We run deliveries on closed campuses, where parcels now go from the gate to the halls by hand and staff stand at the doors to take temperatures.
We want a driverless delivery vehicle with a thermal camera on its roof that does both jobs.

1. Volume: 50 vehicles a year.
2. Payload: 100 kg in two separately locked compartments, each reached from both sides of the vehicle. Every opening must pass a parcel 300 mm wide and 450 mm high. Doors unlock by remote command, and by key when the power is off. An open door must bear a 100 N push at its edge.
3. Size: at most 2,200 mm long, 1,050 mm wide and 1,800 mm high. Mass at most 350 kg empty.
4. Driving, laden: 15 km/h on the level, long slopes of 5 %, short ramps of 15 %. It must stay parked on 20 %.
5. Roads: turn round in one sweep on a road 7 m wide. Ground clearance at least 100 mm when laden.
6. Power: 48 V supply, to suit our 10 A chargers, and a 2 kW drive. One charge must last a four-hour shift, half of it moving at 10 km/h. Recharge within 5 hours.
7. Weather: outdoors all year. Parcels and electronics protected to IP44.
8. Screening: aim at faces 1.1 to 1.9 m above the ground, 2 m from the camera, up to 150 degrees either side of straight ahead.
9. A rear-facing outdoor information screen of at least 19 inches.
10. Stopping: a button for bystanders, or contact with either end, must stop the vehicle at any speed without pushing a person along. It stays stopped until reset (IEC 60204-1, category 1).
11. Two people must be able to push a dead vehicle away, and it must not drive while released for pushing.

The designer's answer:

**The round in numbers**

1. *Forces at the tyres.* I budget 280 kg empty, so 380 kg or 3,730 N laden. With 2 % rolling resistance (75 N), a 5 % slope takes 260 N and a 15 % ramp 630 N. Parking on 20 % takes 730 N.

**Parcels low, camera high**

2. *Lockers one behind the other.* They stand on a deck 522 mm above the ground, with the battery below. Stacked lockers would lose. Two 450 mm openings with sills, a shelf and a roof reach about 1,600 mm, and the camera adds 305 mm, which breaks the 1,800 mm limit.

3. *Camera on a roof arch.* The tilt axis is 1,570 mm up, so faces at 2 m need 13 degrees down and 9 up. A stepper with a 50:1 worm turns the head. A 15 m/s gust on its side gives 160 Pa x 0.030 m2 x 0.133 m = 0.64 N m, against 1.2 N m rated. The worm holds without a brake, and a slip ring keeps the leads from twisting. For tilt I allow a 1 kg head centred 0.15 m out, 1.5 N m. The servo is rated at 2.1. The arch is bolted to rails under the roof, so the plastic skin doesn't carry it.

**One motor behind, two steered wheels in front**

4. *Drive.* Hub motors would each need 630 x 0.211 / 2 = 66 N m, and a 77 N m parking brake in each wheel. One 2 kW motor on a 12:1 differential axle gives 72 N m at the axle continuously and 185 at peak, or 341 and 877 N. At 3,000 rpm it runs 19.9 km/h. A 16 N m brake on the motor holds 16 x 12 / 0.211 = 910 N.

5. *Steering.* Steering all four wheels would tighten the circle, but the front pair suffices. About 30 degrees at the inner wheel sweeps 6.0 m over the bumper. With the brakes on, turning a tyre at standstill takes about 0.8 x 930 N x 0.086 m = 64 N m. At full lock the tie rods act on levers of 131 and 69 mm, so the rack needs about 1.4 kN. The motor gives 20 N m on a 12 mm pinion radius, 1.67 kN. Its 25 N m peak is 2.1 kN, which one tie rod may carry alone. The more heavily loaded 8 mm dowel of the steering arm then takes 4.1 kN, 81 MPa in shear.

6. *Suspension.* Double wishbones carry the front wheels. The rear axle stays rigid on two trailing arms, because independent wheels would need jointed half shafts. Voided bushes give 6 mm up and down at 460 mm spacing, so the axle rolls 1.5 degrees each way. Equal dampers serve all corners. Their springs reach 28 x 31 + 26 x 68 = 2.6 kN at full stroke, and with the bump rubber I design the mounts for 4 kN. Spread evenly, the payload sinks the vehicle by 9 to 10 mm.

**A stiff base under a soft skin**

7. *Chassis.* Welded S355 tube, 40 x 40 x 2, carries suspension, bumpers and battery. Upper and lower rails, uprights and braces make a truss beside the battery bay. Above the deck the frame is bolted 30 x 30 aluminium profile, so walls and door jambs screw into its slots.

8. *Deck.* It is 2 mm 5052 sheet, and cross tubes leave up to 270 mm clear, in the rear locker. With 1,000 N spread over that span on a strip 300 mm wide, the bending stress is 1,000 x 270 / 8 / 200 = 169 MPa, against a yield near 190.

9. *Doors.* Each has a formed skin, two 8 mm ribs, two webs and a liner. A 100 N push past the open stop puts 100 x 537 / 131 = 410 N in the stay, 12 MPa at its hole. The key turns a cam away from the latch bolt, and the controller withdraws the bolt from the cam. Either opens the door.

10. *Shell.* At 50 sets a year I choose vacuum-formed ABS with routed openings. Injection moulds for panels this long don't suit the volume, and hand lamination takes long for each panel. Every panel must draw off its tool. ABS grows more than aluminium, by about 0.6 mm over half a door rib at 40 K, so 4 mm elastic beads join them.

**Stopping, power and rain**

11. *Stop.* From 15 km/h at 0.8 g the vehicle needs 1.1 m. The length limit leaves only 139 mm more at each end, so no contact bumper can cover that speed. Strips standing 7 mm proud guard creeping. Above that the distance is so far left to radar and cameras, which are not safety-rated. A safety controller watches strips and buttons. It cuts the drive and brakes all four discs, keeps steering alive for 2 s, then opens the contactor and drops the holding brake.

12. *Energy.* Electronics draw about 235 W, and driving half the time at 10 km/h about 130 W. Four hours take 1.46 kWh. A 48 V, 40 Ah pack holds 1.92.

13. *Cables and hoses.* Traction phases and rear brake pipes follow the left rail, CAN and the low-voltage supplies to the nose the right. Leads to the rear lamps and sensors run over the lockers' ceiling. The roof camera's leads climb inside the arch's legs. Front brake hoses hang in loops for lock and travel.

14. *Water.* The deck is sealed to nose and tail, and cables pass it in sealed entries. A bead round the lockers' foot keeps deck water out.

**How it is made**

- Chassis: tube sawn and drilled, plates laser cut, all welded and powder coated. Damper and pivot holes are drilled after welding, in line.
- Knuckles milled; stub axles and hubs turned.
- Deck, walls, hatches, brackets and boxes: laser cut, folded where needed.
- Lamp housings, sensor pockets and camera head: printed in PA12, which needs no tool for their shapes.
- Gaskets and battery pads: laser cut from EPDM foam.
- Bought: axle, motors, rack, dampers, brake calipers, wheels, battery, computer, sensors, screen, latches and hinges.

**Order of assembly and service**

1. Weld and coat the chassis, then fit the front suspension and steering.
2. Hang in the rear axle; fit hubs and brakes.
3. Fit battery, controller and electrical box.
4. Screw down the deck; raise frame, walls and jambs.
5. Fit computer and screen, then liners, doors, ceiling and roof rails.
6. Bond sides, nose, tail and roof; add bumpers and wheels.
7. Mount arch and camera; calibrate, and test the stop circuit with every button, strip and scanner in place.

For service, the electrical box's lid lifts out through the front locker once two hatches are off. Each head lamp comes off backward, together with its indicator and their carrier.

**Check against the brief**

The changes asked for under 2, 4, 7 and 10 and in the last paragraph are not yet in the model that follows; all of them hold up its release.

1. Volume: met; no piece needs an injection mould. Not costed.
2. Payload: the floor's stress is within yield at rest (169 against 190 MPa), but a jolt above 1.1 g passes it, and taken as a loose strip it sags up to 18 mm. The widest span needs a stiffening rib under the sheet, and then this is to be tested. The smallest opening, beside the open rear door and under its stay, is 335 x 520 mm: met. Remote and key opening: met. Door push: met by calculation, but thinly at the upper hinge, which takes about 0.9 kN and is rated at 1 kN, so a door is to be loaded on trial before release.
3. Size: 1,922 x 915 x 1,622 mm, or about 1,760 mm high with the camera tilted fully up: met. Mass: 280 kg budgeted, to be weighed.
4. Speed 19.9 km/h, 5 % slope (341 against 260 N) and ramp (877 against 630 N): met. Parking: met with grip under both rear tyres (910 against 730 N), missed without it, because the brake acts through the differential. With one of them on ice the vehicle could roll away, so the axle needs a differential lock that closes with this brake and opens with its lever. How the lever reaches the lock has to be worked out, and the slope one tyre then holds is to be tested.
5. Turning: 6.0 m, met. Clearance: 112 mm under the front bulkheads with the payload spread evenly, but about 107 with all of it in the front locker, less a few millimetres of tyre squash. That is too near 100 to call: it is to be measured, and the bulkheads' lower edges trimmed if it falls short.
6. Supply and drive rating: met. Shift and the 4-hour recharge: to be tested.
7. IP44: missed as drawn. The vent's 9 mm slots and the fans' guards let in the 1 mm test wire, so both equipment bays need a finer mesh there, and are then to be tested with the lockers. Frost: LiFePO4 must not be charged below 0 °C and the pack has no heater, so it needs one, unless you can offer a frost-free charging place.
8. Aim: 170 degrees each way, met. Tilt is held to 18 degrees down over the arch's corners and the rear, still above the 13 needed. Temperature accuracy: to be tested.
9. Screen: 21.5 inches, met.
10. Button: one in the tail alone would be out of reach from the front, so each flank has another, 0.8 m up and 0.4 m behind the front bumper's face. All three are wired in series; their stop is to be tested. Staying stopped: the safety controller waits for a reset button of its own, met. Contact: missed above creeping; 7 mm stops only about 0.3 m/s, before any reaction time. Each end needs a laser scanner, safety-rated for outdoor use, that slows the vehicle near people and stops it short of them, and a deeper soft strip for the creep that remains; the safety controller must be one with inputs for scanners and speed. Range and depth have to be worked out from reaction time and wet grip downhill.
11. Pushing: a lever lifts the brake and its switch blocks the drive, met. Push force, and turning the front wheels against the unpowered steering worm: to be tested.

Two more weak spots. The rear axle's small roll obliges the controller to hold bends to 0.25 g. A stop at the tyres' grip puts an estimated 4.7 kN on a lower wishbone bush rated at 5 kN, which leaves too little for a pothole. Stronger bushes must go in and be tested under both loads; their size has to be worked out, and the pivot bars may grow with them.

design.py (build123d, millimetres) builds the pieces and their assembly, and ends with product, the parts list, where each made piece names the folder of its shop programs. Its other words: bodies: what moves as one, the first standing still; joins: how the copies of a body hold; joints: a tree, each at 0 in the pose drawn; stops: copies that meet at the end of a range; loops: pins that close a linkage; couples: gears, screws, belts and cables; rolls: how it runs on the floor; springs: their two ends; cables: drawn only; order: each copy with the way it comes from, and how far; show: about six seconds of the product at work; along: threaded on before the wire is fixed; bends: pressed aside as the other moves; carries: the load of its use; yearly: how many are made in a year; spec: the ratings, loads, sizes and flows of such a product; drives: what moves each axis; tools: tool points with their payload; unit: two parts of one bought reducer or screw; tolerances: datums, sizes and fits that matter, by piece. Part 1 of 6:

FILE: design.py
import contextlib
import functools
import math

from build123d import *
from build123d.topology import SkipClean


# ---------------------------------------------------------------- main sizes
AXLE_Y, TRACK, TYRE_R, TYRE_W = 550, 750, 211, 120  # tyre 120/70-10
AXLE_Z = TYRE_R
SIDES = (1, -1)  # left, right

# ---------------------------------------------------------------- shell
WALL, POCKET_WALL, BOND = 3, 5, 0.18  # formed wall, printed wall, line of structural adhesive between like materials
BEAD = 4  # elastic polyurethane between ABS and aluminium: it takes up 1.5 of tolerance, and 40 K shear it by 16 %
HALF_W, WAIST_Z, FLANK_R = 440, 760, 3500  # the flank is one arc
SILL_Z, SKIRT_Z, CAP_Z, ROOF_Z = 166, 264, 1120, 1317
SEAM_X, SEAM_GAP = 350, 1  # the shell is five formed panels with filled seams
SEAM_STRAP_X, SEAM_STRAP_Z = (SEAM_X - 13, SEAM_X + 16), (CAP_Z - 16, CAP_Z + 20)  # a formed strap is bonded behind each seam
SEAM_STRAP_HOLE, POCKET_FLANGE = 8, 16
LAMP_NOTCH_X, LAMP_NOTCH_Z = 345, (395, 510)  # where the lamp housing passes the strap
ARCH_R, FLARE_R, FLARE_X = 265, 400, 448
ARCH_LIP, LIP_PROUD, LIP_RAMP, LIP_ARC = 20, 2, 18, (-10.5, 172)  # a flat band round each arch: width, height, run-out, and its ends from the sill on
# height, tuck of the flank, y of the nose, y of the tail, length of the nose's rounding, of the tail's, fullness of the corners (2 is an ellipse)
SHELL_ROWS = [
    (148, 24, -838, 842, 165, 175, 3.6),
    (185, 10, -852, 856, 170, 182, 3.6),
    (230, 2, -866, 870, 178, 192, 3.55),
    (280, 0, -879, 879, 192, 205, 3.45),
    (330, 0, -890, 885, 212, 222, 3.34),
    (380, 0, -900, 888, 234, 239, 3.26),
    (425, 0, -906, 889, 251, 252, 3.22),
    (470, 0, -909, 888, 264, 262, 3.2),
    (515, 0, -910, 886, 272, 268, 3.18),
    (560, 0, -908, 883, 277, 272, 3.15),
    (610, 0, -903, 879, 282, 275, 3.1),
    (670, 0, -894, 873, 286, 276, 3.0),
    (750, 0, -877, 864, 288, 272, 2.88),
    (850, 0, -850, 851, 288, 263, 2.74),
    (950, 0, -817, 836, 283, 250, 2.6),
    (1040, 0, -783, 821, 272, 236, 2.5),
    (1115, 0, -752, 807, 254, 222, 2.4),
    (1170, 0, -727, 795, 240, 212, 2.33),
    (1215, 3, -702, 783, 228, 203, 2.28),
    (1250, 13, -675, 767, 216, 194, 2.25),
    (1280, 33, -638, 742, 202, 182, 2.25),
    (1301, 58, -594, 708, 184, 168, 2.25),
    (1313, 82, -552, 672, 166, 153, 2.25),
    (ROOF_Z, 104, -514, 638, 150, 140, 2.25),
]

# doors: y of the hinge seam, y of the lock seam, y of the hinge seam's top, y where the lower edge starts to rise
DOORS = {"front": (-480, 60, -510, -255), "rear": (570, 100, 586, 242)}
DOOR_Z0, DOOR_Z1, DOOR_ARCH_Z, DOOR_LEAN_Z, DOOR_ARCH_R, DOOR_GAP = 505, 1266, 638, 1130, 430, 5
PANEL_Z, PANEL_TOP, PANEL_HALF = 530, 1163, 388  # black panel
PANEL_RAKE, PANEL_WAIST, PANEL_WIDEST, PANEL_R = 17, 506, 395.5, 3800
PANEL_SCREW, PANEL_PILOT, FASCIA_FOOT_HALF = (363, 1149), 3.7, 225
LAMP_CORNERS = [(246, 503), (352, 503), (250, 350)]
AMBER_CORNERS = [(338, 464), (337, 420), (308, 374), (278, 374)]
LAMP_CUP_CORNERS = [(250, 499), (338, 499), (339, 415), (311, 372), (250, 372)]
LAMP_AT, AMBER_AT, LAMP_FLOOR_Y, LENS_PROUD = (283, 470), (315, 407), -795, 6
AMBER_SLANT, AMBER_LEDGE, LAMP_PARTITION = 56, 3, (16, 19)  # the partition's faces lie so far from the indicator's middle
LAMP_EARS, LAMP_CARRIER_T = [(240, 390), (240, 485), (322, 509)], 3
SLOT_W, SLOT_Z0, SLOT_Z1, RADAR_Z, RADAR_FLOOR_Y = 78, 282, 488, 444, -868  # the radar's slot
LENS_PITCH, LENS_Z, POCKET_Y = 124, 1197, -670  # three front cameras
MARKER_Y, MARKER_Z = 15, 248
DISPLAY_W, DISPLAY_H, DISPLAY_T, DISPLAY_Z, DISPLAY_Y, DISPLAY_RIM = 480, 270, 45, 900, 725, 24  # 21.5 inch
DISPLAY_GASKET = (14, 6)  # width and thickness
SERVICE_Z, SERVICE_PITCH, SERVICE_Y = 630, 85, 848  # stop button, main switch and charge port; over them the reset button
SERVICE_NECKS, REAR_CAMERA_Z = [(k * SERVICE_PITCH, SERVICE_Z) for k in (-1, 0, 1)], 695
TAIL_LAMP_Y, TAIL_UNITS = 832, {"Tail lamp": (255, 470), "Rear indicator": (280, 416), "Ultrasonic sensor": (228, 416)}
VENT_W, VENT_Z, VENT_Y, VENT_SLOTS = 300, (1068, 1098), 770, 22
BUMPER_Y, BUMPER_Z, BUMPER_W, BUMPER_H, BUMPER_R, BUMPER_WALL = 914, 237, 80, 50, 22, 4
BUMPER_FLAT, BUMPER_BENDS, BUMPER_TIP = 70, [(1000, 10), (310, 27)], 20  # half the straight, then radius and angle
BUMPER_CAP_ROOM = 0.5  # all round the cap's spigot, for the raw bore of the bent tube; polyurethane adhesive fills it
ANTENNA_Y = 445
FLANK_STOP, FLANK_STOP_R, FLANK_STOP_X = (-565, 800), 32, 418  # stop button in each flank: y and z, its pocket's radius and floor; the head stays within the arches' width
NOSE_RUN_Y = -681  # the flank buttons' cables cross the deck between computer and body board

# ---------------------------------------------------------------- roof bridge and camera
BRIDGE_Y, BRIDGE_L, BRIDGE_Z, BRIDGE_TOP, BRIDGE_SLOPE, BRIDGE_T, BRIDGE_DRAFT = 175, 226, 1459, 102, 36, 28, 3
CORE_T, CORE_L, CORE_BOLT_Y, CORE_CABLE_X, LEAD_HOLE = 4, 204, 70, 226, 20
COVER_BOSSES = [(a * 70, b * 88) for a in SIDES for b in SIDES]
CORE_Z = BRIDGE_Z - BRIDGE_T + CORE_T
PAN_Y, PAN, TILT, TILT_Z = 135, 19, 5, 1570
PAN_HALF, PAN_FRONT, PAN_REAR, PAN_H = 49, -48, 88, 72
PAN_EARS = [(s * 59, y) for s in SIDES for y in (-25, 60)]
PAN_BEARING_Z, WORM_X, WORM_Z, STEPPER_Y, DOG_Z = (40, 66), 26, 22, 30, 32
CASE_X, CASE_WALL, CASE_Z, CASE_SPIGOT = (-22, 44), 8, (39, 48, 80), 42  # gear case: its ceiling, its top, the top of its spigot
STEPPER_HOLES = [(WORM_X + a * 11.5, WORM_Z + b * 11.5) for a in SIDES for b in SIDES]  # NEMA 11
CASE_FEET = [(x, s * (STEPPER_Y - CASE_WALL / 2)) for x in (-15, 6) for s in SIDES]
SLIP_RING_Z, SLIP_RING_HEAD, SLIP_RING_SCREW = (17, 57), 16, (14, 0)  # its fork lies round the head of that screw
LEAD_PLUG_X, LEAD_PLUG_L, LEAD_PLUG_H, LEAD_PLUGS = 150, 80, 10, [(1, 0), (-1, -10), (-1, 10)]  # on the core's legs: side and y
NECK_D, DRUM_R, NECK_H, NECK_SCREW_Z = 62, 41, TILT_Z - CORE_Z, 90
HEAD_HALF, HEAD_Z0, HEAD_Z1, HEAD_R = 51, -45, 46, 25
HEAD_REAR, HEAD_SPLIT, HEAD_FACE, HEAD_FRONT = 26, -200, -262, -292
EYE_X, SHIELD_SCREWS = 22, [(0, -80), (0, HEAD_SPLIT + 6)]
SERVO_X, SERVO_Y, SERVO_HALF, TILT_PIN_X = -16.5, (-44.75, 13.75), 16.75, -30
SERVO_HOLES = [(y, s * 13.5) for s in SIDES for y in (-32, 8)]
HEAD_RELIEF = [(-100, HEAD_Z0 - 1), (-86, -25, 10), (60, -25), (60, HEAD_Z0 - 1)]  # clears the pan housing when the head looks down
HEAD_BULKHEAD_Y, HEAD_LEAD_Z, HOOD_SPIGOT, HEAD_GASKET_T = -103, 18, 12, 2  # bulkhead and gasket seal the cameras' room
HOOD_INSET = 3  # of the hood's spigot: it has 0.5 of room all round in the shell

# ---------------------------------------------------------------- chassis
TUBE, TUBE_WALL, TUBE_R, BRACE, BRACE_ANGLE, BRACE_Y = 40, 2, 4, 30, 45, -204
TUBE_CAP_HEAD, TUBE_CAP_L = 4, 14  # caps cover the sawn ends of the lower rails, and keep the wheels' spray out
RAIL_X, TOP_Z, LOW_Z = 340, 500, 188  # centres of the tubes
FRAME_Y0, FRAME_Y1, BAY_Y = -670, 581, (-250, 190)
UNDER_TOP, OVER_LOW, DECK_Z = TOP_Z - TUBE / 2, LOW_Z + TUBE / 2, TOP_Z + TUBE / 2
PLATE, SHEET, FLOOR_T, CARRIER_T = 5, 2, 3, 4
BULKHEAD_HALF, SPAR_X, NOSE_SPAR_Y, TAIL_SPAR_X, TAIL_POST_Y = 100, 55, -850, 100, 790
BULKHEAD_Y = (-AXLE_Y - BULKHEAD_HALF, -AXLE_Y + BULKHEAD_HALF)  # their inner faces
UNIT_Z = 375
UNIT_HOLES = [(a * 30, b * 24) for a in SIDES for b in SIDES]  # steering gear motor and brake actuator
FLOOR_Z = OVER_LOW + FLOOR_T
LUG_H, LUG_W, LUG_GAP = 30, 30, 20
PILOT, SHEET_HOLE = 4, 5.5  # DIN 7975, for 4.8 tapping screws in 2 mm
NECK_HOLE = 22.3  # IEC 60947-5-1, for units with an M22 neck
CLINCH_D, RIVET_HOLE, RIVET_HEAD = 8.75, 9, 11  # for self-clinching nuts and rivet nuts M6
UNDERTRAY_SCREWS = [(s * 250, y) for s in SIDES for y in BAY_Y]
SPLASH_TOP, SPLASH_SCREW_Z = 385, (305, 365)
LINER_X0, LINER_X1, LINER_FLAT, LINER_R, LINER_ARCS, LINER_SCREW = 280, 436, 36, 238, (62, 90), 24
LINER_TAPER = (28, 32)  # from this angle on the short wing follows the body's corner, and narrows by so much
DECK_SCREW_Y = (-600, -350, -130, 200, 420)
HATCH_X, HATCH_Y = 300, (BAY_Y[0], -25)
HATCH_SCREWS = [(s * 250, y) for s in SIDES for y in HATCH_Y]
STRIP_LEAD, BRAKE_LEADS = (0, 150), (-105, 435)  # x and z of the grommets in both bulkheads
GROMMET_HOLE = 35
DECK_ROW, DECK_INSET, DECK_WING = 8, 10, 18  # the deck follows this row of the shell, so far inside the paint, for so many points from each end
NOSE_SCREWS, TAIL_SCREWS = [(s * 18, -828) for s in SIDES], [(s * 55, 815) for s in SIDES]  # of the brackets that carry nose and tail
SPAR_SCREW_Y = 730
SQUEEZED = 0.7  # what is left of a foam gasket's thickness

# ---------------------------------------------------------------- suspension, steering and hubs
PIVOT_X, KINGPIN_X, BALL_Z, BAR, WISHBONE_TRAVEL = 100, 300, 70, 30, 11
WISHBONE_BUSH, SWING_BUSH = (10.2, 16, 24, 60), (12.2, 20, 44, 44)  # bonded rubber bushes: bore, core, outside, length
BUSH_PROUD, BUSH_ROOM, BUSH_VOID = 3, 3.1, 6  # a core stands so proud of its bush at each end; the room that it is clamped in; the swing bushes' give, up and down
PIVOTS = [(a * PIVOT_X, AXLE_Z + b * BALL_Z) for a in SIDES for b in SIDES]
PIVOT_BAR_L, TIP_BAR_L, TIP_X = 2 * (BULKHEAD_HALF - BUSH_ROOM), 96, KINGPIN_X - PIVOT_X - 51
LEG_D, LEG_WALL, LEG_Y, LEG_ANGLE = 20, 3, 75, 19
PIVOT_BORE, SPACER_L = 18, PIVOT_BAR_L - 2 * (WISHBONE_BUSH[3] + BUSH_PROUD)
SLEEVE_D, SLEEVE_L, STABILISER_D, ARM_PLATE_T, ARM_WALL, ARM_R = 51, SWING_BUSH[3], 25, 6, 3, 5
DAMPER_L, DAMPER_STROKE, DAMPER_FOOT, SPRING_SEATS = 305, 26, (118, 24), (120, 270)
SPRING_WIRE, SPRING_D, CLOSE_COILS, OPEN_COILS, BUMP_RUBBER = 7.5, 43, 7, 6, (206, 250)  # the rubber takes the last 10 of the stroke
DAMPER_TOP_Z = UNDER_TOP - LUG_H
FRONT_DAMPER_X = PIVOT_X + DAMPER_FOOT[0] - math.sqrt(DAMPER_L**2 - (DAMPER_TOP_Z - AXLE_Z + BALL_Z - DAMPER_FOOT[1]) ** 2)
KNUCKLE_T, KNUCKLE_HALF, SHELF_Z, ARM_T, ARM_BOLTS, ARM_TIP = 30, 46, 20, 12, (52, 68), (-32, 130)
ARM_DOWELS, DOWEL_D, DOWEL_L = (36, 84), 8, 24  # ISO 2338 m6 in H7: they take the steering force, and the screws only hold the arm down
BALL_D, JOINT_FOOT, JOINT_FLANGE_T, JOINT_BOLT_Y = 22, PIVOT_X + TIP_X + BAR / 2 - KINGPIN_X, 10, 28  # bolt-on ball joints
HUB_X = KINGPIN_X + KNUCKLE_T / 2
CALIPER_HOLES = [(-70, s * 22) for s in SIDES]
RACK_HALF, PINION_D, PINION_Y, STEER, STUD_H, SOCKET_L = 140, 24, 20, 268, 20, 35
TIE_BALL, TIE_STUD = 20, 12  # the whole 2.1 kN of the rack bends one stud's neck with 150 MPa
RACK_Y, TIE_Z = -AXLE_Y + ARM_TIP[1], AXLE_Z + SHELF_Z + ARM_T + STUD_H
RACK_Z, TIE_L = TIE_Z - STUD_H - 8, KINGPIN_X + ARM_TIP[0] - RACK_HALF
RACK_BACK, RACK_HOLES = BULKHEAD_Y[1] + PLATE - RACK_Y, (-45, 45)
BEARING_Z, DISC_Z, FLANGE_Z, HUB_Z = (32, 69), 27, (50, 62), (18, 76)  # from the knuckle's outer face
HUB_PILOT, HUB_BODY, HUB_FLANGE, DISC_PILOT, DISC_D, DISC_T = 64, 80, 130, 52, 160, 4
STUD_PCD, STUD_SEAT, STUD_L, NUT_CONE = 100, 12.5, 40, (14, 21)  # wheel fixing 4 x M12 x 1.5 on PCD 100, 60 degree seats
DISC_PCD, AXLE_WASHER_T = 68, 5
SWING_X, SWING_Y, FISHMOUTH, SWING_TRAVEL, STABILISER_Y = 230, BAY_Y[1] + TUBE / 2 + LUG_H, 17, 7, 320
PAD_Y, PAD_HOLES = -30, [(a * 36, b * 36) for a in SIDES for b in SIDES]
REAR_FOOT_Y, GUSSET_TOE_Y = 470, 350
REAR_DAMPER_Y = REAR_FOOT_Y - math.sqrt(DAMPER_L**2 - (DAMPER_TOP_Z - OVER_LOW - LUG_H) ** 2)
MOTOR_AT, MOTOR_HOLES, AXLE_STAGES = (-45, 110, 70), [(a * 50, b * 50) for a in SIDES for b in SIDES], (3, 4)

# ---------------------------------------------------------------- electrics
BATTERY_AT, BATTERY, STRAP_Y, STRAP_W, STRAP_T = (-58, -137), (400, 170, 220), 60, 40, 3
TOP_PAD, SIDE_PAD, PAD_X, PAD_Z, PAD_SQUEEZED = (40, 40, 10), (40, 25, 6), 170, 24, 0.72  # firm foam: the pack may be 1.3 over or under size
STRAP_BOLT_X = BATTERY[0] / 2 + 28
CONTROLLER_AT, CONTROLLER_HOLES = (250, -137), [(a * 45, b * 80) for a in SIDES for b in SIDES]
BOX_Y, BOX_HALF, BOX_W, BOX_H, BOX_T = 72, 290, 148, 110, SHEET
BOX_UNITS = {"Safety controller": -137, "Converter 12 V": -77, "Converter 24 V": -6, "Steering driver": 69, "Fuse block": 138, "Contactor": 195, "Charge relay": 238}
BOX_EAR, BOX_GROMMETS = 60, [(s * 34, 72) for s in SIDES]
BOX_RIM, BOX_MOUTH, BOX_GASKET = (BOX_HALF + 2, 84), (256, 70), (14, 6)  # half sizes; the gasket's width and thickness
LID_SCREWS, LID_Z = [(a * 278, b * 45) for a in SIDES for b in SIDES], BOX_H + BOX_T + 4  # the lid stops on its weld nuts
# sealed cable entries: the diameter of each cable, and its place off the middle
ENTRIES = {
    "Power entry": [(8, -6, 6), (7, 5, 7), (8, 0, -6)],
    "Harness entry": [(7, -6, 6), (6, 7, -6), (5, 0, -9), (6, 6, 6), (4, 0, 0), (4, -8, -4), (3, 0, 11)],
    "Loop entry": [(4, -9, 0), (3, -4, 8), (3, -4, -8), (4, 0, 0), (3, 5, -8), (3, 5, 8), (3, 9, 0), (3, -4, 13), (3, 4, 13)],
    "Deck entry": [(6, -7, 0), (5, 0, -7), (4, 0, 7), (3, 1, 0), (3, 8, 0), (3, 6, 9), (3, 7, -7)],
    "Nose entry": [(4, 0, 0), (3, -7, -5), (3, -7, 5), (3, 7, -5), (3, 7, 5)],
    "Tail entry": [(4, 8, 0), (3, 3, 7), (3, -3, -7), (4, -8, 0)],
    "Lamp entry": [(5, 0, 6), (3, 0, -6)],
    "Board entry": [(5, 0, -9), (3, -7, -2), (3, 7, -2), (5, 0, 1), (3, -5, 8), (3, 5, 8)],
}
BOX_ENTRIES = {(1, -1): "Power entry", (1, 1): "Power entry", (-1, -1): "Harness entry", (-1, 1): "Loop entry"}  # by side and end
DECK_ENTRIES = {"Deck entry": [(-190, -520)], "Nose entry": [(0, -830)], "Power entry": [(52, 690)], "Tail entry": [(-148, 690)], "Lamp entry": [(-250, 740), (250, 740)]}
BOARD, BOARD_X, BODY_BOARD_AT, STANDOFF_D, STANDOFF_H = (120, 90, 1.6), -208, (0, -745), 4.2, 10
BOARD_HOLES = [(a * 55, b * 40) for a in SIDES for b in SIDES] + [(0, s * 26) for s in SIDES]
PLUGS = [(20 * k, s * 37) for s in (-1, 1) for k in range(-2, 3)]  # J1 to J10 on both boards
BOARD_CASE, BOARD_GASKET, BOARD_ENTRY_X = (64, 49, 66), (6, 3), 24  # half its room and its height; the gasket's width and thickness
BOARD_CASE_SCREWS = [(a * 78, b * 32) for a in SIDES for b in SIDES]
DECK_UNITS, DECK_UNIT_Y = {"Computer": (0, 145), "Router": (238, 66), "Navigation unit": (-238, 56)}, -608  # x, half the pitch of the ears
SOCKET_PITCH, SOCKET_ROWS = 24, (25, -15)
FAN, FAN_T, FAN_BORE, FANS = 80, 25, 76, [(s * 44, -589) for s in SIDES]
FAN_HOLES = [(a * 35.75, b * 35.75) for a in SIDES for b in SIDES]
RESERVOIR_AT, RESERVOIR_EARS = (215, -525), [(s * 36, 0) for s in SIDES]
VESA_HOLES = [(a * 100, b * 50) for a in SIDES for b in SIDES]  # VESA 200 x 100
DISPLAY_FEET = [(a * 145, b * 50) for a in SIDES for b in SIDES]

# ---------------------------------------------------------------- lockers and doors
PROFILE, LIP, RIB_T, HINGE_HALF, BATTEN_H, ROOF_RAIL_X, BATTEN_Y = 30, 2.1, 8, 8, 20, 268, (-350, 480)
CEILING_T, CEILING_Z = 1.5, ROOF_Z - WALL - BOND - BATTEN_H - PROFILE
LOCKER_Z, PORTAL_Z = DECK_Z + SHEET, CEILING_Z - CEILING_T
PILLAR_Y = (DOORS["front"][1] + DOORS["rear"][1]) / 2
# each portal: y of the face between jamb and wall, and the way from there to its posts
PORTALS = [(DOORS["front"][0] - HINGE_HALF, 1), (PILLAR_Y + RIB_T / 2, 1), (DOORS["rear"][0] + HINGE_HALF, -1)]
POST_Y = [y + way * (SHEET + PROFILE / 2) for y, way in PORTALS]
FACE_X, FACE_SCREW_Z = RAIL_X + PROFILE / 2, 560
LOCKER_BEAD_W = RAIL_X + TUBE / 2 - FACE_X - SHEET  # it fills the deck's ledge under the doors
GASKET_T, GASKET_W, GASKET_START = 10, 16, 26  # so far from the hinge that the liner's edge swings over it
LINER_END = 40  # so far from the lock's seam that the liner swings past the latch
DOOR_LINER_X = FACE_X + SHEET + SQUEEZED * GASKET_T  # squeezed by 30 %, and by 27 % once the latch's play is taken up
JAMB_Z, JAMB_SCREW_Z, RIB_Z = (660, 1100), (690, 1070), (675, 1150)
HINGE_X, HINGE_Z, HINGE_L, DOOR_SWING = 445.5, (745, 965), 60, 100
FIXED_LEAF_HOLES, MOVING_LEAF_HOLES = [[(-34, s * z) for s in SIDES] for z in (8, 22)]
WALL_HATCHES, HATCH_T, HATCH_LAP = {"front": (270, 562, 1130), "rear": (262, DISPLAY_Z - 157, DISPLAY_Z + 157)}, 3, 36  # half the opening's width, its foot, its top
DIVIDER_NOTCH_Z, DIVIDER_LAP = 850, 23  # with the divider's hatch off, the lid of the electrical box lifts straight out
DIVIDER_SCREWS = [(s * (HATCH_X + 12), z) for s in SIDES for z in (560, 700, 840)]
LOCK_IN, LOCK_Z, LOCK_RIB_IN, CAM_L = 37, 903, 62, 22
LOCK_ANGLE, LOCK_ANGLE_T, LOCK_ANGLE_L, LOCK_ANGLE_HOLES = 40, 4, 44, [(24, s * 14) for s in SIDES]
LOCK_HOLE = (19.3, 16.2, 2.2)  # for the 19 x 16 barrel of a cam lock: diameter, flats, corners
LATCH_X, LATCH_Z, LATCH_L, LATCH_STROKE, LATCH_GRIP, LATCH_HOLES = 417.2, 927, 47, 12, 23, [(4, 42), (-4, -36)]
STAY_T, STAY_W, STAY_HOLE, STAY_POST, WEB_T, WEB_X, LOW_WEB_Z = 3, 20, 8.4, (30, 68), 4, 400, 700
STAY_Z, STAY_EAR, STAY_PIN = PORTAL_Z - STAY_POST[1], (345, 85), (ROOF_RAIL_X, 355)  # x, and the way from the hinge along the door

# ---------------------------------------------------------------- cable runs
CLIP_H, WALL_CLIP_Z, SIDE_RUN_Z = 14, 1200, [392 + 13 * k for k in range(7)]
LANE_Z, BEHIND_LID_Y = [470 - 13 * k for k in range(6)], (198, 222)  # pipes and cables go round the way out of the electrical box's lid
# x of the cables that run under the deck, and of those that run over the lockers
RUNS = {"pipes": (188, 202), "pipes aside": (301, 314), "motor": (174, 160, 146, 132), "tail": (66, 52, 38, -122, -136, -150, -164, -178, -192), "lamps": (-120, 120), "display": (180,), "rear antenna": (-184,), "front antenna": (-170,), "bridge": (-CORE_CABLE_X - 1, CORE_CABLE_X + 1), "latches": (-310, -296, 296, 310), "rear sensors": (-134, 134, 166)}
TUBE_CLIPS = {BULKHEAD_Y[1]: ["pipes"], HATCH_Y[0]: ["pipes aside"], HATCH_Y[1]: ["pipes aside"], REAR_DAMPER_Y: ["pipes", "motor", "tail"], POST_Y[2]: ["tail"]}
TO_TAIL = ["lamps", "display", "rear sensors"]
PORTAL_CLIPS = {"Front wall": [*TO_TAIL, "rear antenna", "bridge", "front antenna", "latches"], "Divider": [*TO_TAIL, "rear antenna", "bridge"], "Rear wall": TO_TAIL}

PITCH = {2.5: 0.45, 3: 0.5, 4: 0.7, 5: 0.8, 6: 1, 8: 1.25, 10: 1.5, 12: 1.75, 16: 2, 19: 1, 22: 1.5}

CUT, KEEP = Mode.SUBTRACT, Mode.INTERSECT
UP = (Align.CENTER, Align.CENTER, Align.MIN)
X, Y, Z = Vector(1, 0, 0), Vector(0, 1, 0), Vector(0, 0, 1)


# ================================================================ features
def sin(angle):
    return math.sin(math.radians(angle))


def cos(angle):
    return math.cos(math.radians(angle))


def tan(angle):
    return math.tan(math.radians(angle))


def at(point, z=Z, x=None):
    """The place at a point, with a piece's z (and x) along the given ways."""
    z = Vector(z).normalized()
    x = Vector(x) if x is not None else Y if abs(z.X) > 0.9 else X
    return Location(Plane(Vector(point), x_dir=x - z * x.dot(z), z_dir=z))


def block(x0, x1, y0, y1, z0, z1, r=0, mode=Mode.ADD):
    """A pad or pocket between two corners; r rounds its upright edges."""
    with BuildSketch(Plane.XY.offset(min(z0, z1))) as outline:
        with Locations(((x0 + x1) / 2, (y0 + y1) / 2)):
            RectangleRounded(abs(x1 - x0), abs(y1 - y0), r) if r else Rectangle(abs(x1 - x0), abs(y1 - y0))
    extrude(outline.sketch, abs(z1 - z0), mode=mode)


def bosses(d, points, way, length, mode=Mode.ADD):
    """Round bosses that start at the points."""
    with Locations(*[at(p, way) for p in points]):
        Cylinder(d / 2, length, align=UP, mode=mode)


def holes(d, points, way, depth):
    bosses(d, points, way, depth, CUT)


def turned(profile, mode=Mode.ADD):
    """A revolve about z through (diameter, z) corners."""
    revolve(polygon([(d / 2, z, *r) for d, z, *r in profile], Plane.XZ), Axis.Z, mode=mode)


def polygon(corners, plane=Plane.XY):
    """A sketch through corners (u, v) or (u, v, radius)."""
    points = [c[:2] for c in corners]
    if sum(a[0] * b[1] - a[1] * b[0] for a, b in zip(points, points[1:] + points[:1])) < 0:
        points.reverse()
    with BuildSketch(plane) as outline:
        Polygon(*points, align=None)
        for u, v, *radius in corners:
            if radius and radius[0]:
                fillet(outline.vertices().sort_by_distance((u, v, 0))[0], radius[0])
    return outline.sketch


def grown(sketch, by):
    with BuildSketch() as outline:
        add(sketch)
        if by:
            offset(amount=by)
    return outline.sketch


def through_x(sketch, x0, x1, mode=Mode.ADD):
    """Extrudes a sketch of (y, z) from x0 to x1."""
    extrude(Plane.YZ.offset(x0) * sketch, x1 - x0, dir=X, mode=mode)


def through_y(sketch, y0, y1, mode=Mode.ADD):
    """Extrudes a sketch of (x, z) from y0 to y1."""
    extrude(Plane.XZ.offset(-y0) * sketch, y1 - y0, dir=Y, mode=mode)


def window(u0, u1, v0, v1, r):
    return polygon([(u0, v0, r), (u1, v0, r), (u1, v1, r), (u0, v1, r)])


def both_sides(corners):
    """Corners of the left half, and their mirror images."""
    return corners + [(-c[0], *c[1:]) for c in corners[::-1]]


def mirrored(left):
    with BuildPart() as right:
        add(left)
        mirror(about=Plane.YZ, mode=Mode.REPLACE)
    return right.part


def lifted(points, z=0):
    return [(x, y, z) for x, y in points]


def circle_of(pcd, z=0, first=0, count=4):
    return [(pcd / 2 * cos(first + 360 * k / count), pcd / 2 * sin(first + 360 * k / count), z) for k in range(count)]


def tapped(d, points, way, depth):
    """Blind threads, drilled three pitches deeper."""
    holes(d, points, way, depth)
    holes(round(d - PITCH[d] + 0.01, 1), points, way, depth + 3 * PITCH[d])


def hexagon(flats, z0, z1, mode=Mode.ADD):
    with BuildSketch(Plane.XY.offset(z0)) as outline:
        RegularPolygon(flats / 2, 6, major_radius=False)
    extrude(outline.sketch, z1 - z0, mode=mode)


def ring(bore, outside, z0, z1, edge=0):
    with BuildPart() as piece:
        turned([(bore, z0), (outside, z0), (outside, z1), (bore, z1)])
        if edge:
            chamfer(piece.edges().filter_by(GeomType.CIRCLE), edge)
    return piece.part


def plate(outline, thickness, bores=None, windows=()):
    """A flat piece on z = 0; bores gives the places for each diameter."""
    with BuildPart() as piece:
        extrude(outline, thickness, dir=Z)
        for opening in windows:
            extrude(opening, thickness, dir=Z, mode=CUT)
        for d, points in (bores or {}).items():
            holes(d, lifted(points), Z, thickness)
    return piece.part


def box_section(w=TUBE, h=TUBE, wall=TUBE_WALL, r=TUBE_R):
    with BuildSketch() as section:
        RectangleRounded(w, h, r)
        RectangleRounded(w - 2 * wall, h - 2 * wall, r - wall, mode=CUT)
    return section.sketch


def length_of(section, length, mitre=0):
    """Stock along z from 0, both ends cut at the same mitre."""
    spare = 40 if mitre else 0
    extrude(Plane.XY.offset(-spare) * section, length + 2 * spare, dir=Z)
    if mitre:
        for z, keep in ((0, Keep.TOP), (length, Keep.BOTTOM)):
            split(bisect_by=Plane((0, 0, z), z_dir=(-sin(mitre), 0, cos(mitre))), keep=keep)


def folded(corners, width, t):
    """A bent strip, width along y. corners are (x, z) of one face; the metal lies to the left of that line, and the inner radius is 1.5 t."""
    points = [Vector(*c) for c in corners]
    ways = [(b - a).normalized() for a, b in zip(points, points[1:])]
    near, far = [], []
    for p, a, b in zip(points, ways[:1] + ways, ways + ways[-1:]):
        q, turn = p + Z.cross(a + b) * (t / (1 + a.dot(b))), a.cross(b).Z
        radii = (0, 0) if abs(turn) < 1e-9 else (2.5 * t, 1.5 * t) if turn > 0 else (1.5 * t, 2.5 * t)
        near.append((p.X, p.Y, radii[0]))
        far.append((q.X, q.Y, radii[1]))
    through_y(polygon(near + far[::-1]), -width / 2, width / 2)


def hat(half, height, foot):
    """The inner face of a hat section."""
    return both_sides([(-half - foot, 0), (-half, 0), (-half, height)])


# ================================================================ shell
def flank_x(z, depth=0.0):
    """Half the body's width at height z, so deep under the paint."""
    return HALF_W - FLANK_R + math.sqrt((FLANK_R - depth) ** 2 - (z - WAIST_Z) ** 2)


def plan_points(z, tuck, nose, tail, nose_run, tail_run, full):
    """Half of the body's outline at one height, from the middle of the nose to the middle of the tail, with the arches' flares."""
    half = flank_x(z) - tuck

    def rounding(tip, run):
        turns = [math.radians(a) for a in (0, 8, 16, 24, 32, 40, 48, 57, 67, 78, 90)]
        reach = [(math.sin(t) ** full + abs(math.cos(t)) ** full) ** (-1 / full) for t in turns]
        return [(half * r * math.sin(t), tip + run * (1 - r * math.cos(t))) for t, r in zip(turns, reach)]

    first, last = nose + nose_run, tail - tail_run
    line = rounding(nose, nose_run) + [(half, first + (last - first) * k / 26) for k in range(1, 26)] + rounding(tail, -tail_run)[::-1]
    points = []
    for x, y in line:
        t = min(max((FLARE_R - math.hypot(abs(y) - AXLE_Y, z - AXLE_Z)) / (FLARE_R - ARCH_R + 20), 0), 1)
        points.append(Vector(x + (FLARE_X - flank_x(z)) * t * t * (3 - 2 * t) * (x / half) ** 3, y, z))
    return points


@functools.cache
def hull(depth=0.0):
    """The body as one solid, so deep under the paint (negative: over it)."""
    halves = [plan_points(*row) for row in SHELL_ROWS]
    rings = [half + [Vector(-p.X, p.Y, p.Z) for p in half[-2:0:-1]] for half in halves]
    rings = [ring[len(ring) // 2:] + ring[:len(ring) // 2] for ring in rings]
    sections, top = [], len(rings) - 1
    for i, ring in enumerate(rings):
        points = []
        for k, p in enumerate(ring):
            along = (ring[(k + 1) % len(ring)] - p).normalized() + (p - ring[k - 1]).normalized()
            up = (rings[i + 1][k] - p).normalized() + (p - rings[i - 1][k]).normalized() if 0 < i < top else Vector(0, 0, 1)
            points.append(p - (along.cross(up).normalized() if i < top else Vector(0, 0, 1)) * depth * (1.2 if i == 0 else 1))
        sections.append(Wire([Edge.make_spline(points, periodic=True, parameters=list(range(len(points) + 1)))]))
    return Solid.make_loft(sections)


def skin(x0, x1, y0, y1, z0, z1, outer=0.0, wall=WALL):
    """The part of the body's wall that lies in a box."""
    block(x0, x1, y0, y1, z0, z1)
    add(hull(outer), mode=KEEP)
    add(hull(outer + wall), mode=CUT)


@functools.cache
def on_hull(inside, way):
    """The place where a line from inside meets the paint, its z square to the body."""
    spot, normal = max(hull().find_intersection_points(Axis(inside, way)), key=lambda hit: hit[0].dot(way))
    return at(spot, normal, Y)


@functools.cache
def panel_screws():
    """One in each top corner of the black panel."""
    return [on_hull((s * PANEL_SCREW[0], 0, PANEL_SCREW[1]), -Y) for s in SIDES]


def panel_screw_holes(d):
    with Locations(*panel_screws()):
        Cylinder(d / 2, 5 * WALL, mode=CUT)


def banded(panel, heights=(0, 400, 700, 1000, 1200, ROOF_Z)):
    """The same solid with its large faces divided at some heights, which keeps its volume and mass exact."""
    with SkipClean():
        bands = [band for low, high in zip(heights, heights[1:]) for band in (panel & Pos(0, 0, low) * Box(2000, 2000, high - low, align=UP)).solids()]
        return bands[0].fuse(*bands[1:])


def door_outline(door, by=0.0):
    """The middle of a door's seam, seen from the side."""
    hinge, lock, top, rise = DOORS[door]
    way = math.copysign(1, lock - hinge)
    with BuildSketch() as outline:
        with BuildLine():
            Polyline((top, DOOR_Z1), (lock, DOOR_Z1), (lock, DOOR_Z0), (rise, DOOR_Z0))
            RadiusArc((rise, DOOR_Z0), (hinge, DOOR_ARCH_Z), -way * DOOR_ARCH_R)
            Line((hinge, DOOR_ARCH_Z), (hinge, DOOR_LEAN_Z))
            TangentArc((hinge, DOOR_LEAN_Z), (top, DOOR_Z1), tangent=(0, 1))
        make_face()
        fillet([v for v in outline.vertices() if abs(v.Y - DOOR_LEAN_Z) > 1], 8)
    return grown(outline.sketch, by)


def flank_stop_outline(by=0):
    with BuildSketch() as outline:
        with Locations(FLANK_STOP):
            Circle(FLANK_STOP_R + by)
    return outline.sketch


def arch_outline(y):
    with BuildSketch() as outline:
        with Locations((y, AXLE_Z)):
            Circle(ARCH_R)
    return outline.sketch


def panel_outline():
    """The black panel's side edges, seen square to its rake."""
    x, z = PANEL_WIDEST - PANEL_R * (1 - cos(7)), PANEL_R * sin(7)
    with BuildSketch() as outline:
        with BuildLine():
            for s in SIDES:
                RadiusArc((s * x, PANEL_WAIST - z), (s * x, PANEL_WAIST + z), -s * PANEL_R)
                Line((-x, PANEL_WAIST + s * z), (x, PANEL_WAIST + s * z))
        make_face()
    return outline.sketch


def fascia_outline():
    with BuildSketch() as outline:
        with BuildLine():
            for s in SIDES:
                RadiusArc((s * FASCIA_FOOT_HALF, SKIRT_Z), (s * PANEL_HALF, PANEL_Z - 1.5), -s * 330)
            Line((-PANEL_HALF, PANEL_Z - 1.5), (PANEL_HALF, PANEL_Z - 1.5))
            Line((-FASCIA_FOOT_HALF, SKIRT_Z), (FASCIA_FOOT_HALF, SKIRT_Z))
        make_face()
        fillet(outline.vertices(), 4)
    return outline.sketch


def lamp_outline(side=1, by=0.0):
    return grown(polygon([(side * x, z, 11) for x, z in LAMP_CORNERS]), by)


def amber_outline(side=1, by=0.0):
    return grown(polygon([(side * x, z, 4) for x, z in AMBER_CORNERS]), by)


def amber_window(side=1):
    return grown(grown(polygon([(side * x, z) for x, z in AMBER_CORNERS]), -AMBER_LEDGE - 3.5), 3.5)


def brow_outline():
    return polygon(both_sides([(150, LENS_Z - 21, 8), (166, LENS_Z + 26, 8)]))


def slot_outline():
    return window(-SLOT_W / 2, SLOT_W / 2, SLOT_Z0, SLOT_Z1, 6)


def service_outline():
    return window(-SERVICE_PITCH - 50, SERVICE_PITCH + 50, SERVICE_Z - 42, REAR_CAMERA_Z + 28, 20)


def tail_lamp_outline(side=1):
    x, z = TAIL_UNITS["Tail lamp"]
    return window(side * x - 53, side * x + 53, z - 80, z + 28, 18)


def vent_outline():
    return window(-VENT_W / 2, VENT_W / 2, *VENT_Z, 6)


def display_outline():
    return window(-DISPLAY_W / 2, DISPLAY_W / 2, DISPLAY_Z - DISPLAY_H / 2, DISPLAY_Z + DISPLAY_H / 2, 8)


def door_way(door):
    """From a door's hinge toward its lock, along y."""
    return math.copysign(1, DOORS[door][1] - DOORS[door][0])


def lock_outline(door):
    """The 19 x 16 hole of a cam lock."""
    with BuildSketch() as outline:
        with Locations((DOORS[door][1] - door_way(door) * LOCK_IN, LOCK_Z)):
            Circle(9.85)
            Rectangle(30, 16.5, mode=KEEP)
        fillet([v for v in outline.vertices() if abs(v.Y - LOCK_Z) > 1], 3.5)
    return outline.sketch


def hinge_notches():
    return [window(y - 6, y + 6, z - HINGE_L / 2 - 4, z + HINGE_L / 2 + 4, 3.5) for y, *_ in DOORS.values() for z in HINGE_Z]


def skirt_outline(end):
    """What is cut from a side panel for a wheel and a bumper."""
    foot = end * (AXLE_Y - ARCH_R)
    with BuildSketch() as outline:
        add(arch_outline(end * AXLE_Y))
        add(window(end * AXLE_Y, end * 900, SILL_Z - 40, SKIRT_Z, 0))
        add(window(foot - end * 50, end * AXLE_Y, SILL_Z - 40, SILL_Z - 1, 0))
        add(window(-900, 900, SILL_Z - 40, ROOF_Z, 0), mode=KEEP)
        fillet(outline.vertices().sort_by_distance((foot, SILL_Z, 0))[0], 20)
    return outline.sketch


def nose_windows():
    return [slot_outline(), *[lamp_outline(s, -6) for s in SIDES], *[amber_window(s) for s in SIDES]]


def tail_windows():
    return [display_outline(), vent_outline(), service_outline(), *[tail_lamp_outline(s) for s in SIDES]]


def fascia_windows():
    return [slot_outline(), *[outline(s, 0.5) for s in SIDES for outline in (lamp_outline, amber_outline)]]


def arch_lip(end, depth, count=24):
    """The band round one left arch, lofted through radial sections that follow the flank."""
    corners, sections = [(-5, LIP_PROUD), (ARCH_LIP, LIP_PROUD), (ARCH_LIP + 2 * LIP_RAMP, -LIP_PROUD), (-5, -4 * LIP_PROUD)], []
    for k in range(count + 1):
        angle = LIP_ARC[0] + (LIP_ARC[1] - LIP_ARC[0]) * k / count
        out = Vector(0, -end * cos(angle), sin(angle))
        edge, points = Vector(0, end * AXLE_Y, AXLE_Z) + out * ARCH_R, []
        facing = Plane(on_hull(tuple(edge), X)).z_dir.X
        for along, height in corners:
            flank = Plane(on_hull(tuple(edge + out * along * facing), X))
            normal = X * flank.z_dir.X + out * flank.z_dir.dot(out)
            points.append(flank.origin + normal * (height - depth) / normal.dot(flank.z_dir))
        sections.append(Wire.make_polygon(points))
    return Solid.make_loft(sections)


@functools.cache
def lipped_hull(depth=0.0):
    """The body with the lips of its left arches, so deep under the paint."""
    with BuildPart() as body:
        add(hull(depth))
        for end in SIDES:
            add(arch_lip(end, depth))
    return body.part


@functools.cache
def side_skin():
    with BuildPart() as panel:
        block(SEAM_X + SEAM_GAP, 500, -1000, 1000, SILL_Z, ROOF_Z)
        add(lipped_hull(), mode=KEEP)
        add(lipped_hull(WALL), mode=CUT)
        for door in DOORS:
            through_x(door_outline(door, DOOR_GAP / 2), 300, 500, CUT)
        for outline in [*hinge_notches(), *map(skirt_outline, SIDES), flank_stop_outline()]:
            through_x(outline, 300, 500, CUT)
        panel_screw_holes(PANEL_PILOT)
    return panel.part


def make_side_panel_left():
    return banded(side_skin())


def make_side_panel_right():
    return banded(mirrored(side_skin()))


@functools.cache
def door_skin(door):
    with BuildPart() as panel:
        skin(SEAM_X, 500, -700, 700, DOOR_Z0 - 20, ROOF_Z)
        through_x(door_outline(door, -DOOR_GAP / 2), 300, 500, KEEP)
        through_x(lock_outline(door), 300, 500, CUT)
    return panel.part


def make_front_door_left():
    return door_skin("front")


def make_rear_door_left():
    return door_skin("rear")


def make_front_door_right():
    return mirrored(door_skin("front"))


def make_rear_door_right():
    return mirrored(door_skin("rear"))


def make_nose_panel():
    with BuildPart() as panel:
        skin(-SEAM_X, SEAM_X, -1000, 0, SKIRT_Z, CAP_Z)
        for outline in nose_windows():
            through_y(outline, -1000, -700, CUT)
    return panel.part


def make_tail_panel():
    with BuildPart() as panel:
        skin(-SEAM_X, SEAM_X, 0, 1000, SKIRT_Z, CAP_Z)
        for outline in tail_windows():
            through_y(outline, 700, 1000, CUT)
    return panel.part


ROOF_HOLES = {
    16.5: [(0, s * ANTENNA_Y) for s in SIDES],
    LEAD_HOLE: [(x, BRIDGE_Y) for x in RUNS["bridge"]],
    8: [(a * ROOF_RAIL_X, BRIDGE_Y + b * CORE_BOLT_Y) for a in SIDES for b in SIDES],
}


def make_roof_panel():
    with BuildPart() as panel:
        skin(-SEAM_X, SEAM_X, -1000, 1000, CAP_Z + SEAM_GAP, ROOF_Z + 10)
        through_y(brow_outline(), -800, -600, CUT)
        for d, points in ROOF_HOLES.items():
            holes(d, lifted(points, ROOF_Z + 1), -Z, 10)
    return panel.part


@functools.cache
def side_strap():
    with BuildPart() as strap:
        skin(*SEAM_STRAP_X, -1000, 1000, SKIRT_Z, ROOF_Z, WALL + BOND)
        block(0, LAMP_NOTCH_X, -1000, 0, *LAMP_NOTCH_Z, mode=CUT)
        panel_screw_holes(SEAM_STRAP_HOLE)
    return strap.part


def make_seam_strap_left():
    return banded(side_strap())


def make_seam_strap_right():
    return banded(mirrored(side_strap()))


def cross_strap(end):
    half = SEAM_STRAP_X[0] - WALL
    with BuildPart() as strap:
        skin(-half, half, 0, end * 1000, *SEAM_STRAP_Z, WALL + BOND)
    return strap.part


def make_nose_strap():
    return cross_strap(-1)


def make_tail_strap():
    return cross_strap(1)


def make_black_panel():
    with BuildPart() as panel:
        skin(-400, 400, -1000, 0, PANEL_Z + 1.5, PANEL_TOP, -WALL - BOND)
        extrude(Rot(-PANEL_RAKE, 0, 0) * (Plane.XZ * panel_outline()), 1200, both=True, mode=KEEP)
        panel_screw_holes(SHEET_HOLE)
    return panel.part


def make_fascia():
    with BuildPart() as panel:
        skin(-400, 400, -1000, -600, SKIRT_Z - 20, PANEL_Z + 20, -WALL - BOND)
        through_y(fascia_outline(), -1000, 0, KEEP)
        for outline in fascia_windows():
            through_y(outline, -1000, -700, CUT)
    return panel.part


def make_display_window():
    x, z = DISPLAY_W / 2 + DISPLAY_RIM, DISPLAY_H / 2 + DISPLAY_RIM
    with BuildPart() as pane:
        skin(-x, x, 0, 1000, DISPLAY_Z - z, DISPLAY_Z + z, -WALL - BOND)
    return pane.part


def lens(outline):
    with BuildPart() as glass:
        through_y(outline, -1000, -700)
        add(hull(-LENS_PROUD), mode=KEEP)
        add(hull(-BOND), mode=CUT)
    return glass.part


def make_lamp_lens_left():
    return lens(lamp_outline())


def make_lamp_lens_right():
    return mirrored(make_lamp_lens_left())


def make_indicator_lens_left():
    return lens(amber_outline())


def make_indicator_lens_right():
    return mirrored(make_indicator_lens_left())


def pocket(outline, floor, necks, flanged=False):
    """A cup that is bonded behind a window of the shell; its flat floor takes units with an M22 neck, at (x, z)."""
    out = math.copysign(1, floor)
    with BuildPart() as cup:
        if flanged:
            through_y(grown(outline, POCKET_FLANGE), floor - out * POCKET_WALL, out * 1000)
            add(hull(2 * WALL + BOND), mode=CUT)
        through_y(grown(outline, POCKET_WALL), floor - out * POCKET_WALL, out * 1000)
        add(hull(WALL + BOND), mode=KEEP)
        through_y(outline, floor, out * 1000, CUT)
        for x, z in necks:
            holes(NECK_HOLE, [(x, floor, z)], -out * Y, POCKET_WALL)
    return cup.part


def make_camera_pocket():
    return pocket(brow_outline(), POCKET_Y, [(k * LENS_PITCH, LENS_Z) for k in (-1, 0, 1)])


def make_radar_pocket():
    return pocket(slot_outline(), RADAR_FLOOR_Y, [(0, RADAR_Z)], flanged=True)


def make_service_pocket():
    return pocket(service_outline(), SERVICE_Y, [*SERVICE_NECKS, (0, REAR_CAMERA_Z), (SERVICE_PITCH, REAR_CAMERA_Z)], flanged=True)


def make_vent_pocket():  # air passes the slots in its ceiling, and rain runs out over its sill
    with BuildPart() as vent:
        add(pocket(vent_outline(), VENT_Y, []))
        with Locations((0, VENT_Y + 13, VENT_Z[1])):
            with GridLocations(13, 1, VENT_SLOTS, 1):
                Box(9, 22, 2 * POCKET_WALL, mode=CUT)
    return vent.part


@functools.cache
def flank_pocket():
    """A cup behind the left flank for a stop button; its flange spreads a blow over the panel."""
    back = FLANK_STOP_X - POCKET_WALL
    with BuildPart() as cup:
        through_x(flank_stop_outline(POCKET_FLANGE), back, 500)
        add(hull(2 * WALL + BOND), mode=CUT)
        through_x(flank_stop_outline(POCKET_WALL), back, 500)
        add(hull(WALL + BOND), mode=KEEP)
        through_x(flank_stop_outline(), FLANK_STOP_X, 500, CUT)
        holes(NECK_HOLE, [(FLANK_STOP_X, *FLANK_STOP)], -X, POCKET_WALL)
    return cup.part


def make_flank_pocket_left():
    return flank_pocket()


def make_flank_pocket_right():
    return mirrored(flank_pocket())


BEZEL_Y = DISPLAY_Y + DISPLAY_T + SQUEEZED * DISPLAY_GASKET[1]


@functools.cache
def display_bezel():
    """Half of the frame that shuts the room between the screen and its window."""
    with BuildPart() as bezel:
        through_y(grown(display_outline(), 2 * POCKET_WALL), BEZEL_Y, 1000)
        add(hull(WALL + BOND + SHEET), mode=CUT)
        through_y(grown(display_outline(), SHEET), BEZEL_Y, 1000)
        through_y(grown(display_outline(), DISPLAY_GASKET[0]), BEZEL_Y, BEZEL_Y + SHEET)
        add(hull(WALL + BOND), mode=KEEP)
        through_y(display_outline(), BEZEL_Y, 1000, CUT)
        split(bisect_by=Plane.YZ.offset(BOND / 4))
    return bezel.part


def make_display_bezel_left():
    return display_bezel()


def make_display_bezel_right():
    return mirrored(display_bezel())


def make_display_gasket():
    return plate(grown(display_outline(), DISPLAY_GASKET[0]), DISPLAY_GASKET[1], windows=[display_outline()])


def lamp_cup_outline():
    return polygon([(*c, 8) for c in LAMP_CUP_CORNERS])


def lamp_rooms():
    """A partition keeps the head lamp's light from the amber lens."""
    with BuildSketch() as rooms:
        add(lamp_cup_outline())
        add(Pos(*AMBER_AT) * Rot(0, 0, AMBER_SLANT) * window(-150, 150, *LAMP_PARTITION, 0), mode=CUT)
    return rooms.sketch


def lamp_flange_outline():
    with BuildSketch() as outline:
        add(grown(lamp_cup_outline(), POCKET_WALL))
        for x, z in LAMP_EARS:
            add(window(x - 7, x + 9, z - 9, z + 7, 3))
    return outline.sketch


@functools.cache
def lamp_housing():
    with BuildPart() as housing:
        through_y(grown(lamp_cup_outline(), POCKET_WALL), LAMP_FLOOR_Y, -1000)
        through_y(lamp_flange_outline(), LAMP_FLOOR_Y, LAMP_FLOOR_Y - 12)
        add(hull(WALL + BOND), mode=KEEP)
        through_y(lamp_rooms(), LAMP_FLOOR_Y, -1000, CUT)
        holes(2.3, [(x, LAMP_FLOOR_Y, z) for x, z in LAMP_EARS], -Y, 12)
    return housing.part


def make_lamp_housing_left():
    return lamp_housing()

def make_lamp_carrier():  # it cools both lamps, and comes off backward with them
    return plate(lamp_flange_outline(), LAMP_CARRIER_T, {NECK_HOLE: [LAMP_AT, AMBER_AT], 3.4: LAMP_EARS})


def make_lamp_housing_right():
    return mirrored(lamp_housing())


def make_tail_lamp_pocket_left():
    return pocket(tail_lamp_outline(), TAIL_LAMP_Y, TAIL_UNITS.values())


def make_tail_lamp_pocket_right():
    return mirrored(make_tail_lamp_pocket_left())


def bumper_path():
    """Half of the bumper's centre line: points and headings, from the middle outward."""
    point, heading = Vector(BUMPER_FLAT, 0, 0), 0
    stations = [(point, heading)]
    for radius, angle in BUMPER_BENDS:
        point += Vector(cos(heading + angle / 2), sin(heading + angle / 2), 0) * 2 * radius * sin(angle / 2)
        heading += angle
        stations.append((point, heading))
    return stations + [(point + Vector(cos(heading), sin(heading), 0) * BUMPER_TIP, heading)]


BUMPER_BOLTS = [(s * x, y) for s in SIDES for x, y in ((20, 0), (bumper_path()[1][0].X, bumper_path()[1][0].Y))]


def along_bumper(section):
    stations = bumper_path()
    with BuildPart() as bar:
        with BuildLine() as path:
            Line((0, 0, 0), stations[0][0])
            for (a, heading), (b, _) in zip(stations, stations[1:-1]):
                TangentArc(a, b, tangent=(cos(heading), sin(heading)))
            Line(stations[-2][0], stations[-1][0])
        sweep(Plane.YZ * section, path=path.line)
        mirror(about=Plane.YZ)
    return bar.part


def make_bumper():
    with BuildPart() as bar:
        add(along_bumper(box_section(BUMPER_W, BUMPER_H, BUMPER_WALL, BUMPER_R)))
        with Locations(*[at(p, -Z) for p in lifted(BUMPER_BOLTS, -BUMPER_H / 2)]):
            CounterSinkHole(RIVET_HOLE / 2, RIVET_HEAD / 2, BUMPER_WALL + 1, 90)  # for rivet nuts M6
    return bar.part


def make_contact_strip():
    with BuildSketch() as section:
        with Locations((-BUMPER_W / 2 + 8, 0)):
            Circle(15)
        RectangleRounded(BUMPER_W + BOND, BUMPER_H + BOND, BUMPER_R + BOND / 2, mode=CUT)
    return along_bumper(section.sketch)


def make_bumper_cap():
    with BuildPart() as cap:
        block(-BUMPER_W / 2, BUMPER_W / 2, -BUMPER_H / 2, BUMPER_H / 2, 0, 10, BUMPER_R)
        fillet(cap.edges().group_by(Axis.Z)[-1], 8)
        for inset, top, mode in ((BUMPER_WALL + BUMPER_CAP_ROOM, 0, Mode.ADD), (BUMPER_WALL + 3, 6, CUT)):
            block(inset - BUMPER_W / 2, BUMPER_W / 2 - inset, inset - BUMPER_H / 2, BUMPER_H / 2 - inset, -12, top, BUMPER_R - inset, mode)
        chamfer(cap.faces().sort_by(Axis.Z)[0].outer_wire().edges(), 0.8)
    return cap.part


# ================================================================ welded chassis
def tube(length, above=(), below=(), access=()):
    """Square tube along z, its upper wall at -y, with pilot holes above and below and the seats of the posts' screws."""
    with BuildPart() as piece:
        length_of(box_section(), length)
        for d, places, wall in ((PILOT, above, -1), (PILOT, below, 1), (9, access, -1), (15, access, 1)):
            if places:
                holes(d, [(0, wall * TUBE / 2, z) for z in places], -wall * Y, TUBE_WALL)
    return piece.part


CROSS_L = 2 * RAIL_X - TUBE


def make_top_rail():
    liners = [a * AXLE_Y + b * LINER_SCREW for a in SIDES for b in SIDES]
    return tube(FRAME_Y1 - FRAME_Y0, *[[y - FRAME_Y0 for y in places] for places in (DECK_SCREW_Y, liners, POST_Y)])


SILL_SCREW, SILL_Y = 30, sum(BAY_Y) / 2


def make_lower_rail():
    length = BAY_Y[1] - BAY_Y[0] + TUBE
    return tube(length, above=[length / 2 + s * SILL_SCREW for s in SIDES])


def make_cross_tube():
    return tube(CROSS_L)


def make_drilled_cross_tube():
    return tube(CROSS_L, above=sorted({CROSS_L / 2 + x for x, _ in HATCH_SCREWS}))


def make_upright():
    return tube(UNDER_TOP - OVER_LOW, above=[z - OVER_LOW for z in SPLASH_SCREW_Z])


BRACE_L = (UNDER_TOP - OVER_LOW) / cos(BRACE_ANGLE)


def make_brace():
    with BuildPart() as brace:
        length_of(box_section(BRACE, BRACE), BRACE_L, -BRACE_ANGLE)
    return brace.part


def make_bay_spar():
    return tube(BAY_Y[0] - TUBE / 2 - BULKHEAD_Y[1] - PLATE)


def make_axle_spar():
    return tube(2 * BULKHEAD_HALF)


def make_nose_spar():
    return tube(BULKHEAD_Y[0] - PLATE - NOSE_SPAR_Y)


def make_damper_beam():
    return tube(2 * BULKHEAD_HALF - TUBE)


def make_tail_spar():
    return tube(TAIL_POST_Y + TUBE / 2 + 10 - FRAME_Y1, above=[SPAR_SCREW_Y - FRAME_Y1])


def make_tail_post():
    return tube(UNDER_TOP - OVER_LOW - CARRIER_T)


def make_tube_cap():  # its ribs lie flat in the tube
    with BuildPart() as cap:
        for inset, z0, z1, mode in ((0, 0, TUBE_CAP_HEAD, Mode.ADD), (TUBE_WALL, -TUBE_CAP_L, 0, Mode.ADD), (2 * TUBE_WALL, -TUBE_CAP_L, 0, CUT)):
            half = TUBE / 2 - inset
            block(-half, half, -half, half, z0, z1, TUBE_R - inset, mode)
        fillet(cap.edges().group_by(Axis.Z)[-1], 2)
        chamfer(cap.faces().sort_by(Axis.Z)[0].outer_wire().edges(), 1)
    return cap.part


def make_bulkhead():
    outline = polygon(both_sides([(PIVOT_X + 22, AXLE_Z - BALL_Z - 20, 15), (PIVOT_X + 22, 340, 40), (180, UNDER_TOP - 20, 10), (180, UNDER_TOP)]))
    bores = {
        WISHBONE_BUSH[0]: PIVOTS,
        9: [(x, UNIT_Z + z) for x, z in UNIT_HOLES] + [(x, RACK_Z) for x in RACK_HOLES],
        LEAD_HOLE: [STRIP_LEAD, BRAKE_LEADS],
    }
    return plate(outline, PLATE, bores, [window(-65, 65, 262, 325, 20)])


def lug(bore, t):
    return plate(polygon(both_sides([(LUG_W / 2, -LUG_H), (LUG_W / 2, 15, 14)])), t, {bore: [(0, 0)]})


def make_damper_lug():
    return lug(10.2, PLATE)


def make_pivot_lug():
    return lug(SWING_BUSH[0], ARM_PLATE_T)


def make_bumper_carrier():
    x, y = BUMPER_BOLTS[1]
    back = BUMPER_Y - TAIL_POST_Y + TUBE / 2 + 10
    outline = polygon(both_sides([(BUMPER_FLAT + 40, -14, 60), (x + 18, y - 14, 8), (x + 18, y + 30, 8), (TAIL_SPAR_X + 35, back, 8)]))
    return plate(outline, CARRIER_T, {7: BUMPER_BOLTS, 11: shifted(NOSE_SCREWS, (0, BUMPER_Y))})


STRAP_BOLTS = [(a * STRAP_BOLT_X, b * STRAP_Y) for a in SIDES for b in SIDES]
BOX_UNIT_SCREWS = [(x, s * BOX_EAR) for x in BOX_UNITS.values() for s in SIDES]


def shifted(points, by):
    return [(x + by[0], y + by[1]) for x, y in points]


FLOOR_NUTS = {6: shifted(STRAP_BOLTS, BATTERY_AT), 5: shifted(CONTROLLER_HOLES, CONTROLLER_AT) + shifted(BOX_UNIT_SCREWS, (0, BOX_Y))}


def make_bay_floor():
    outline = window(-CROSS_L / 2 + 8, CROSS_L / 2 - 8, BAY_Y[0] - 5, BAY_Y[1] + 5, 6)
    return plate(outline, FLOOR_T, {d + 2: points for d, points in FLOOR_NUTS.items()})  # for weld nuts DIN 929


def make_undertray():
    return plate(window(-RAIL_X - 10, RAIL_X + 10, BAY_Y[0] - 16, BAY_Y[1] + 16, 15), SHEET, {SHEET_HOLE: UNDERTRAY_SCREWS})


SPLASH_SCREWS = [(s * RAIL_X, z) for s in SIDES for z in SPLASH_SCREW_Z]


def splash_wall(half):
    """Shuts one end of the battery bay; the harness passes over its middle."""
    corners = [(half, OVER_LOW, 10), (half, UNDER_TOP - 4, 10), (RAIL_X - 15, UNDER_TOP - 4, 10), (RAIL_X - 15, SPLASH_TOP, 10)]
    return plate(polygon(both_sides(corners)), SHEET, {SHEET_HOLE: SPLASH_SCREWS})


def make_front_splash_wall():
    return splash_wall(422)
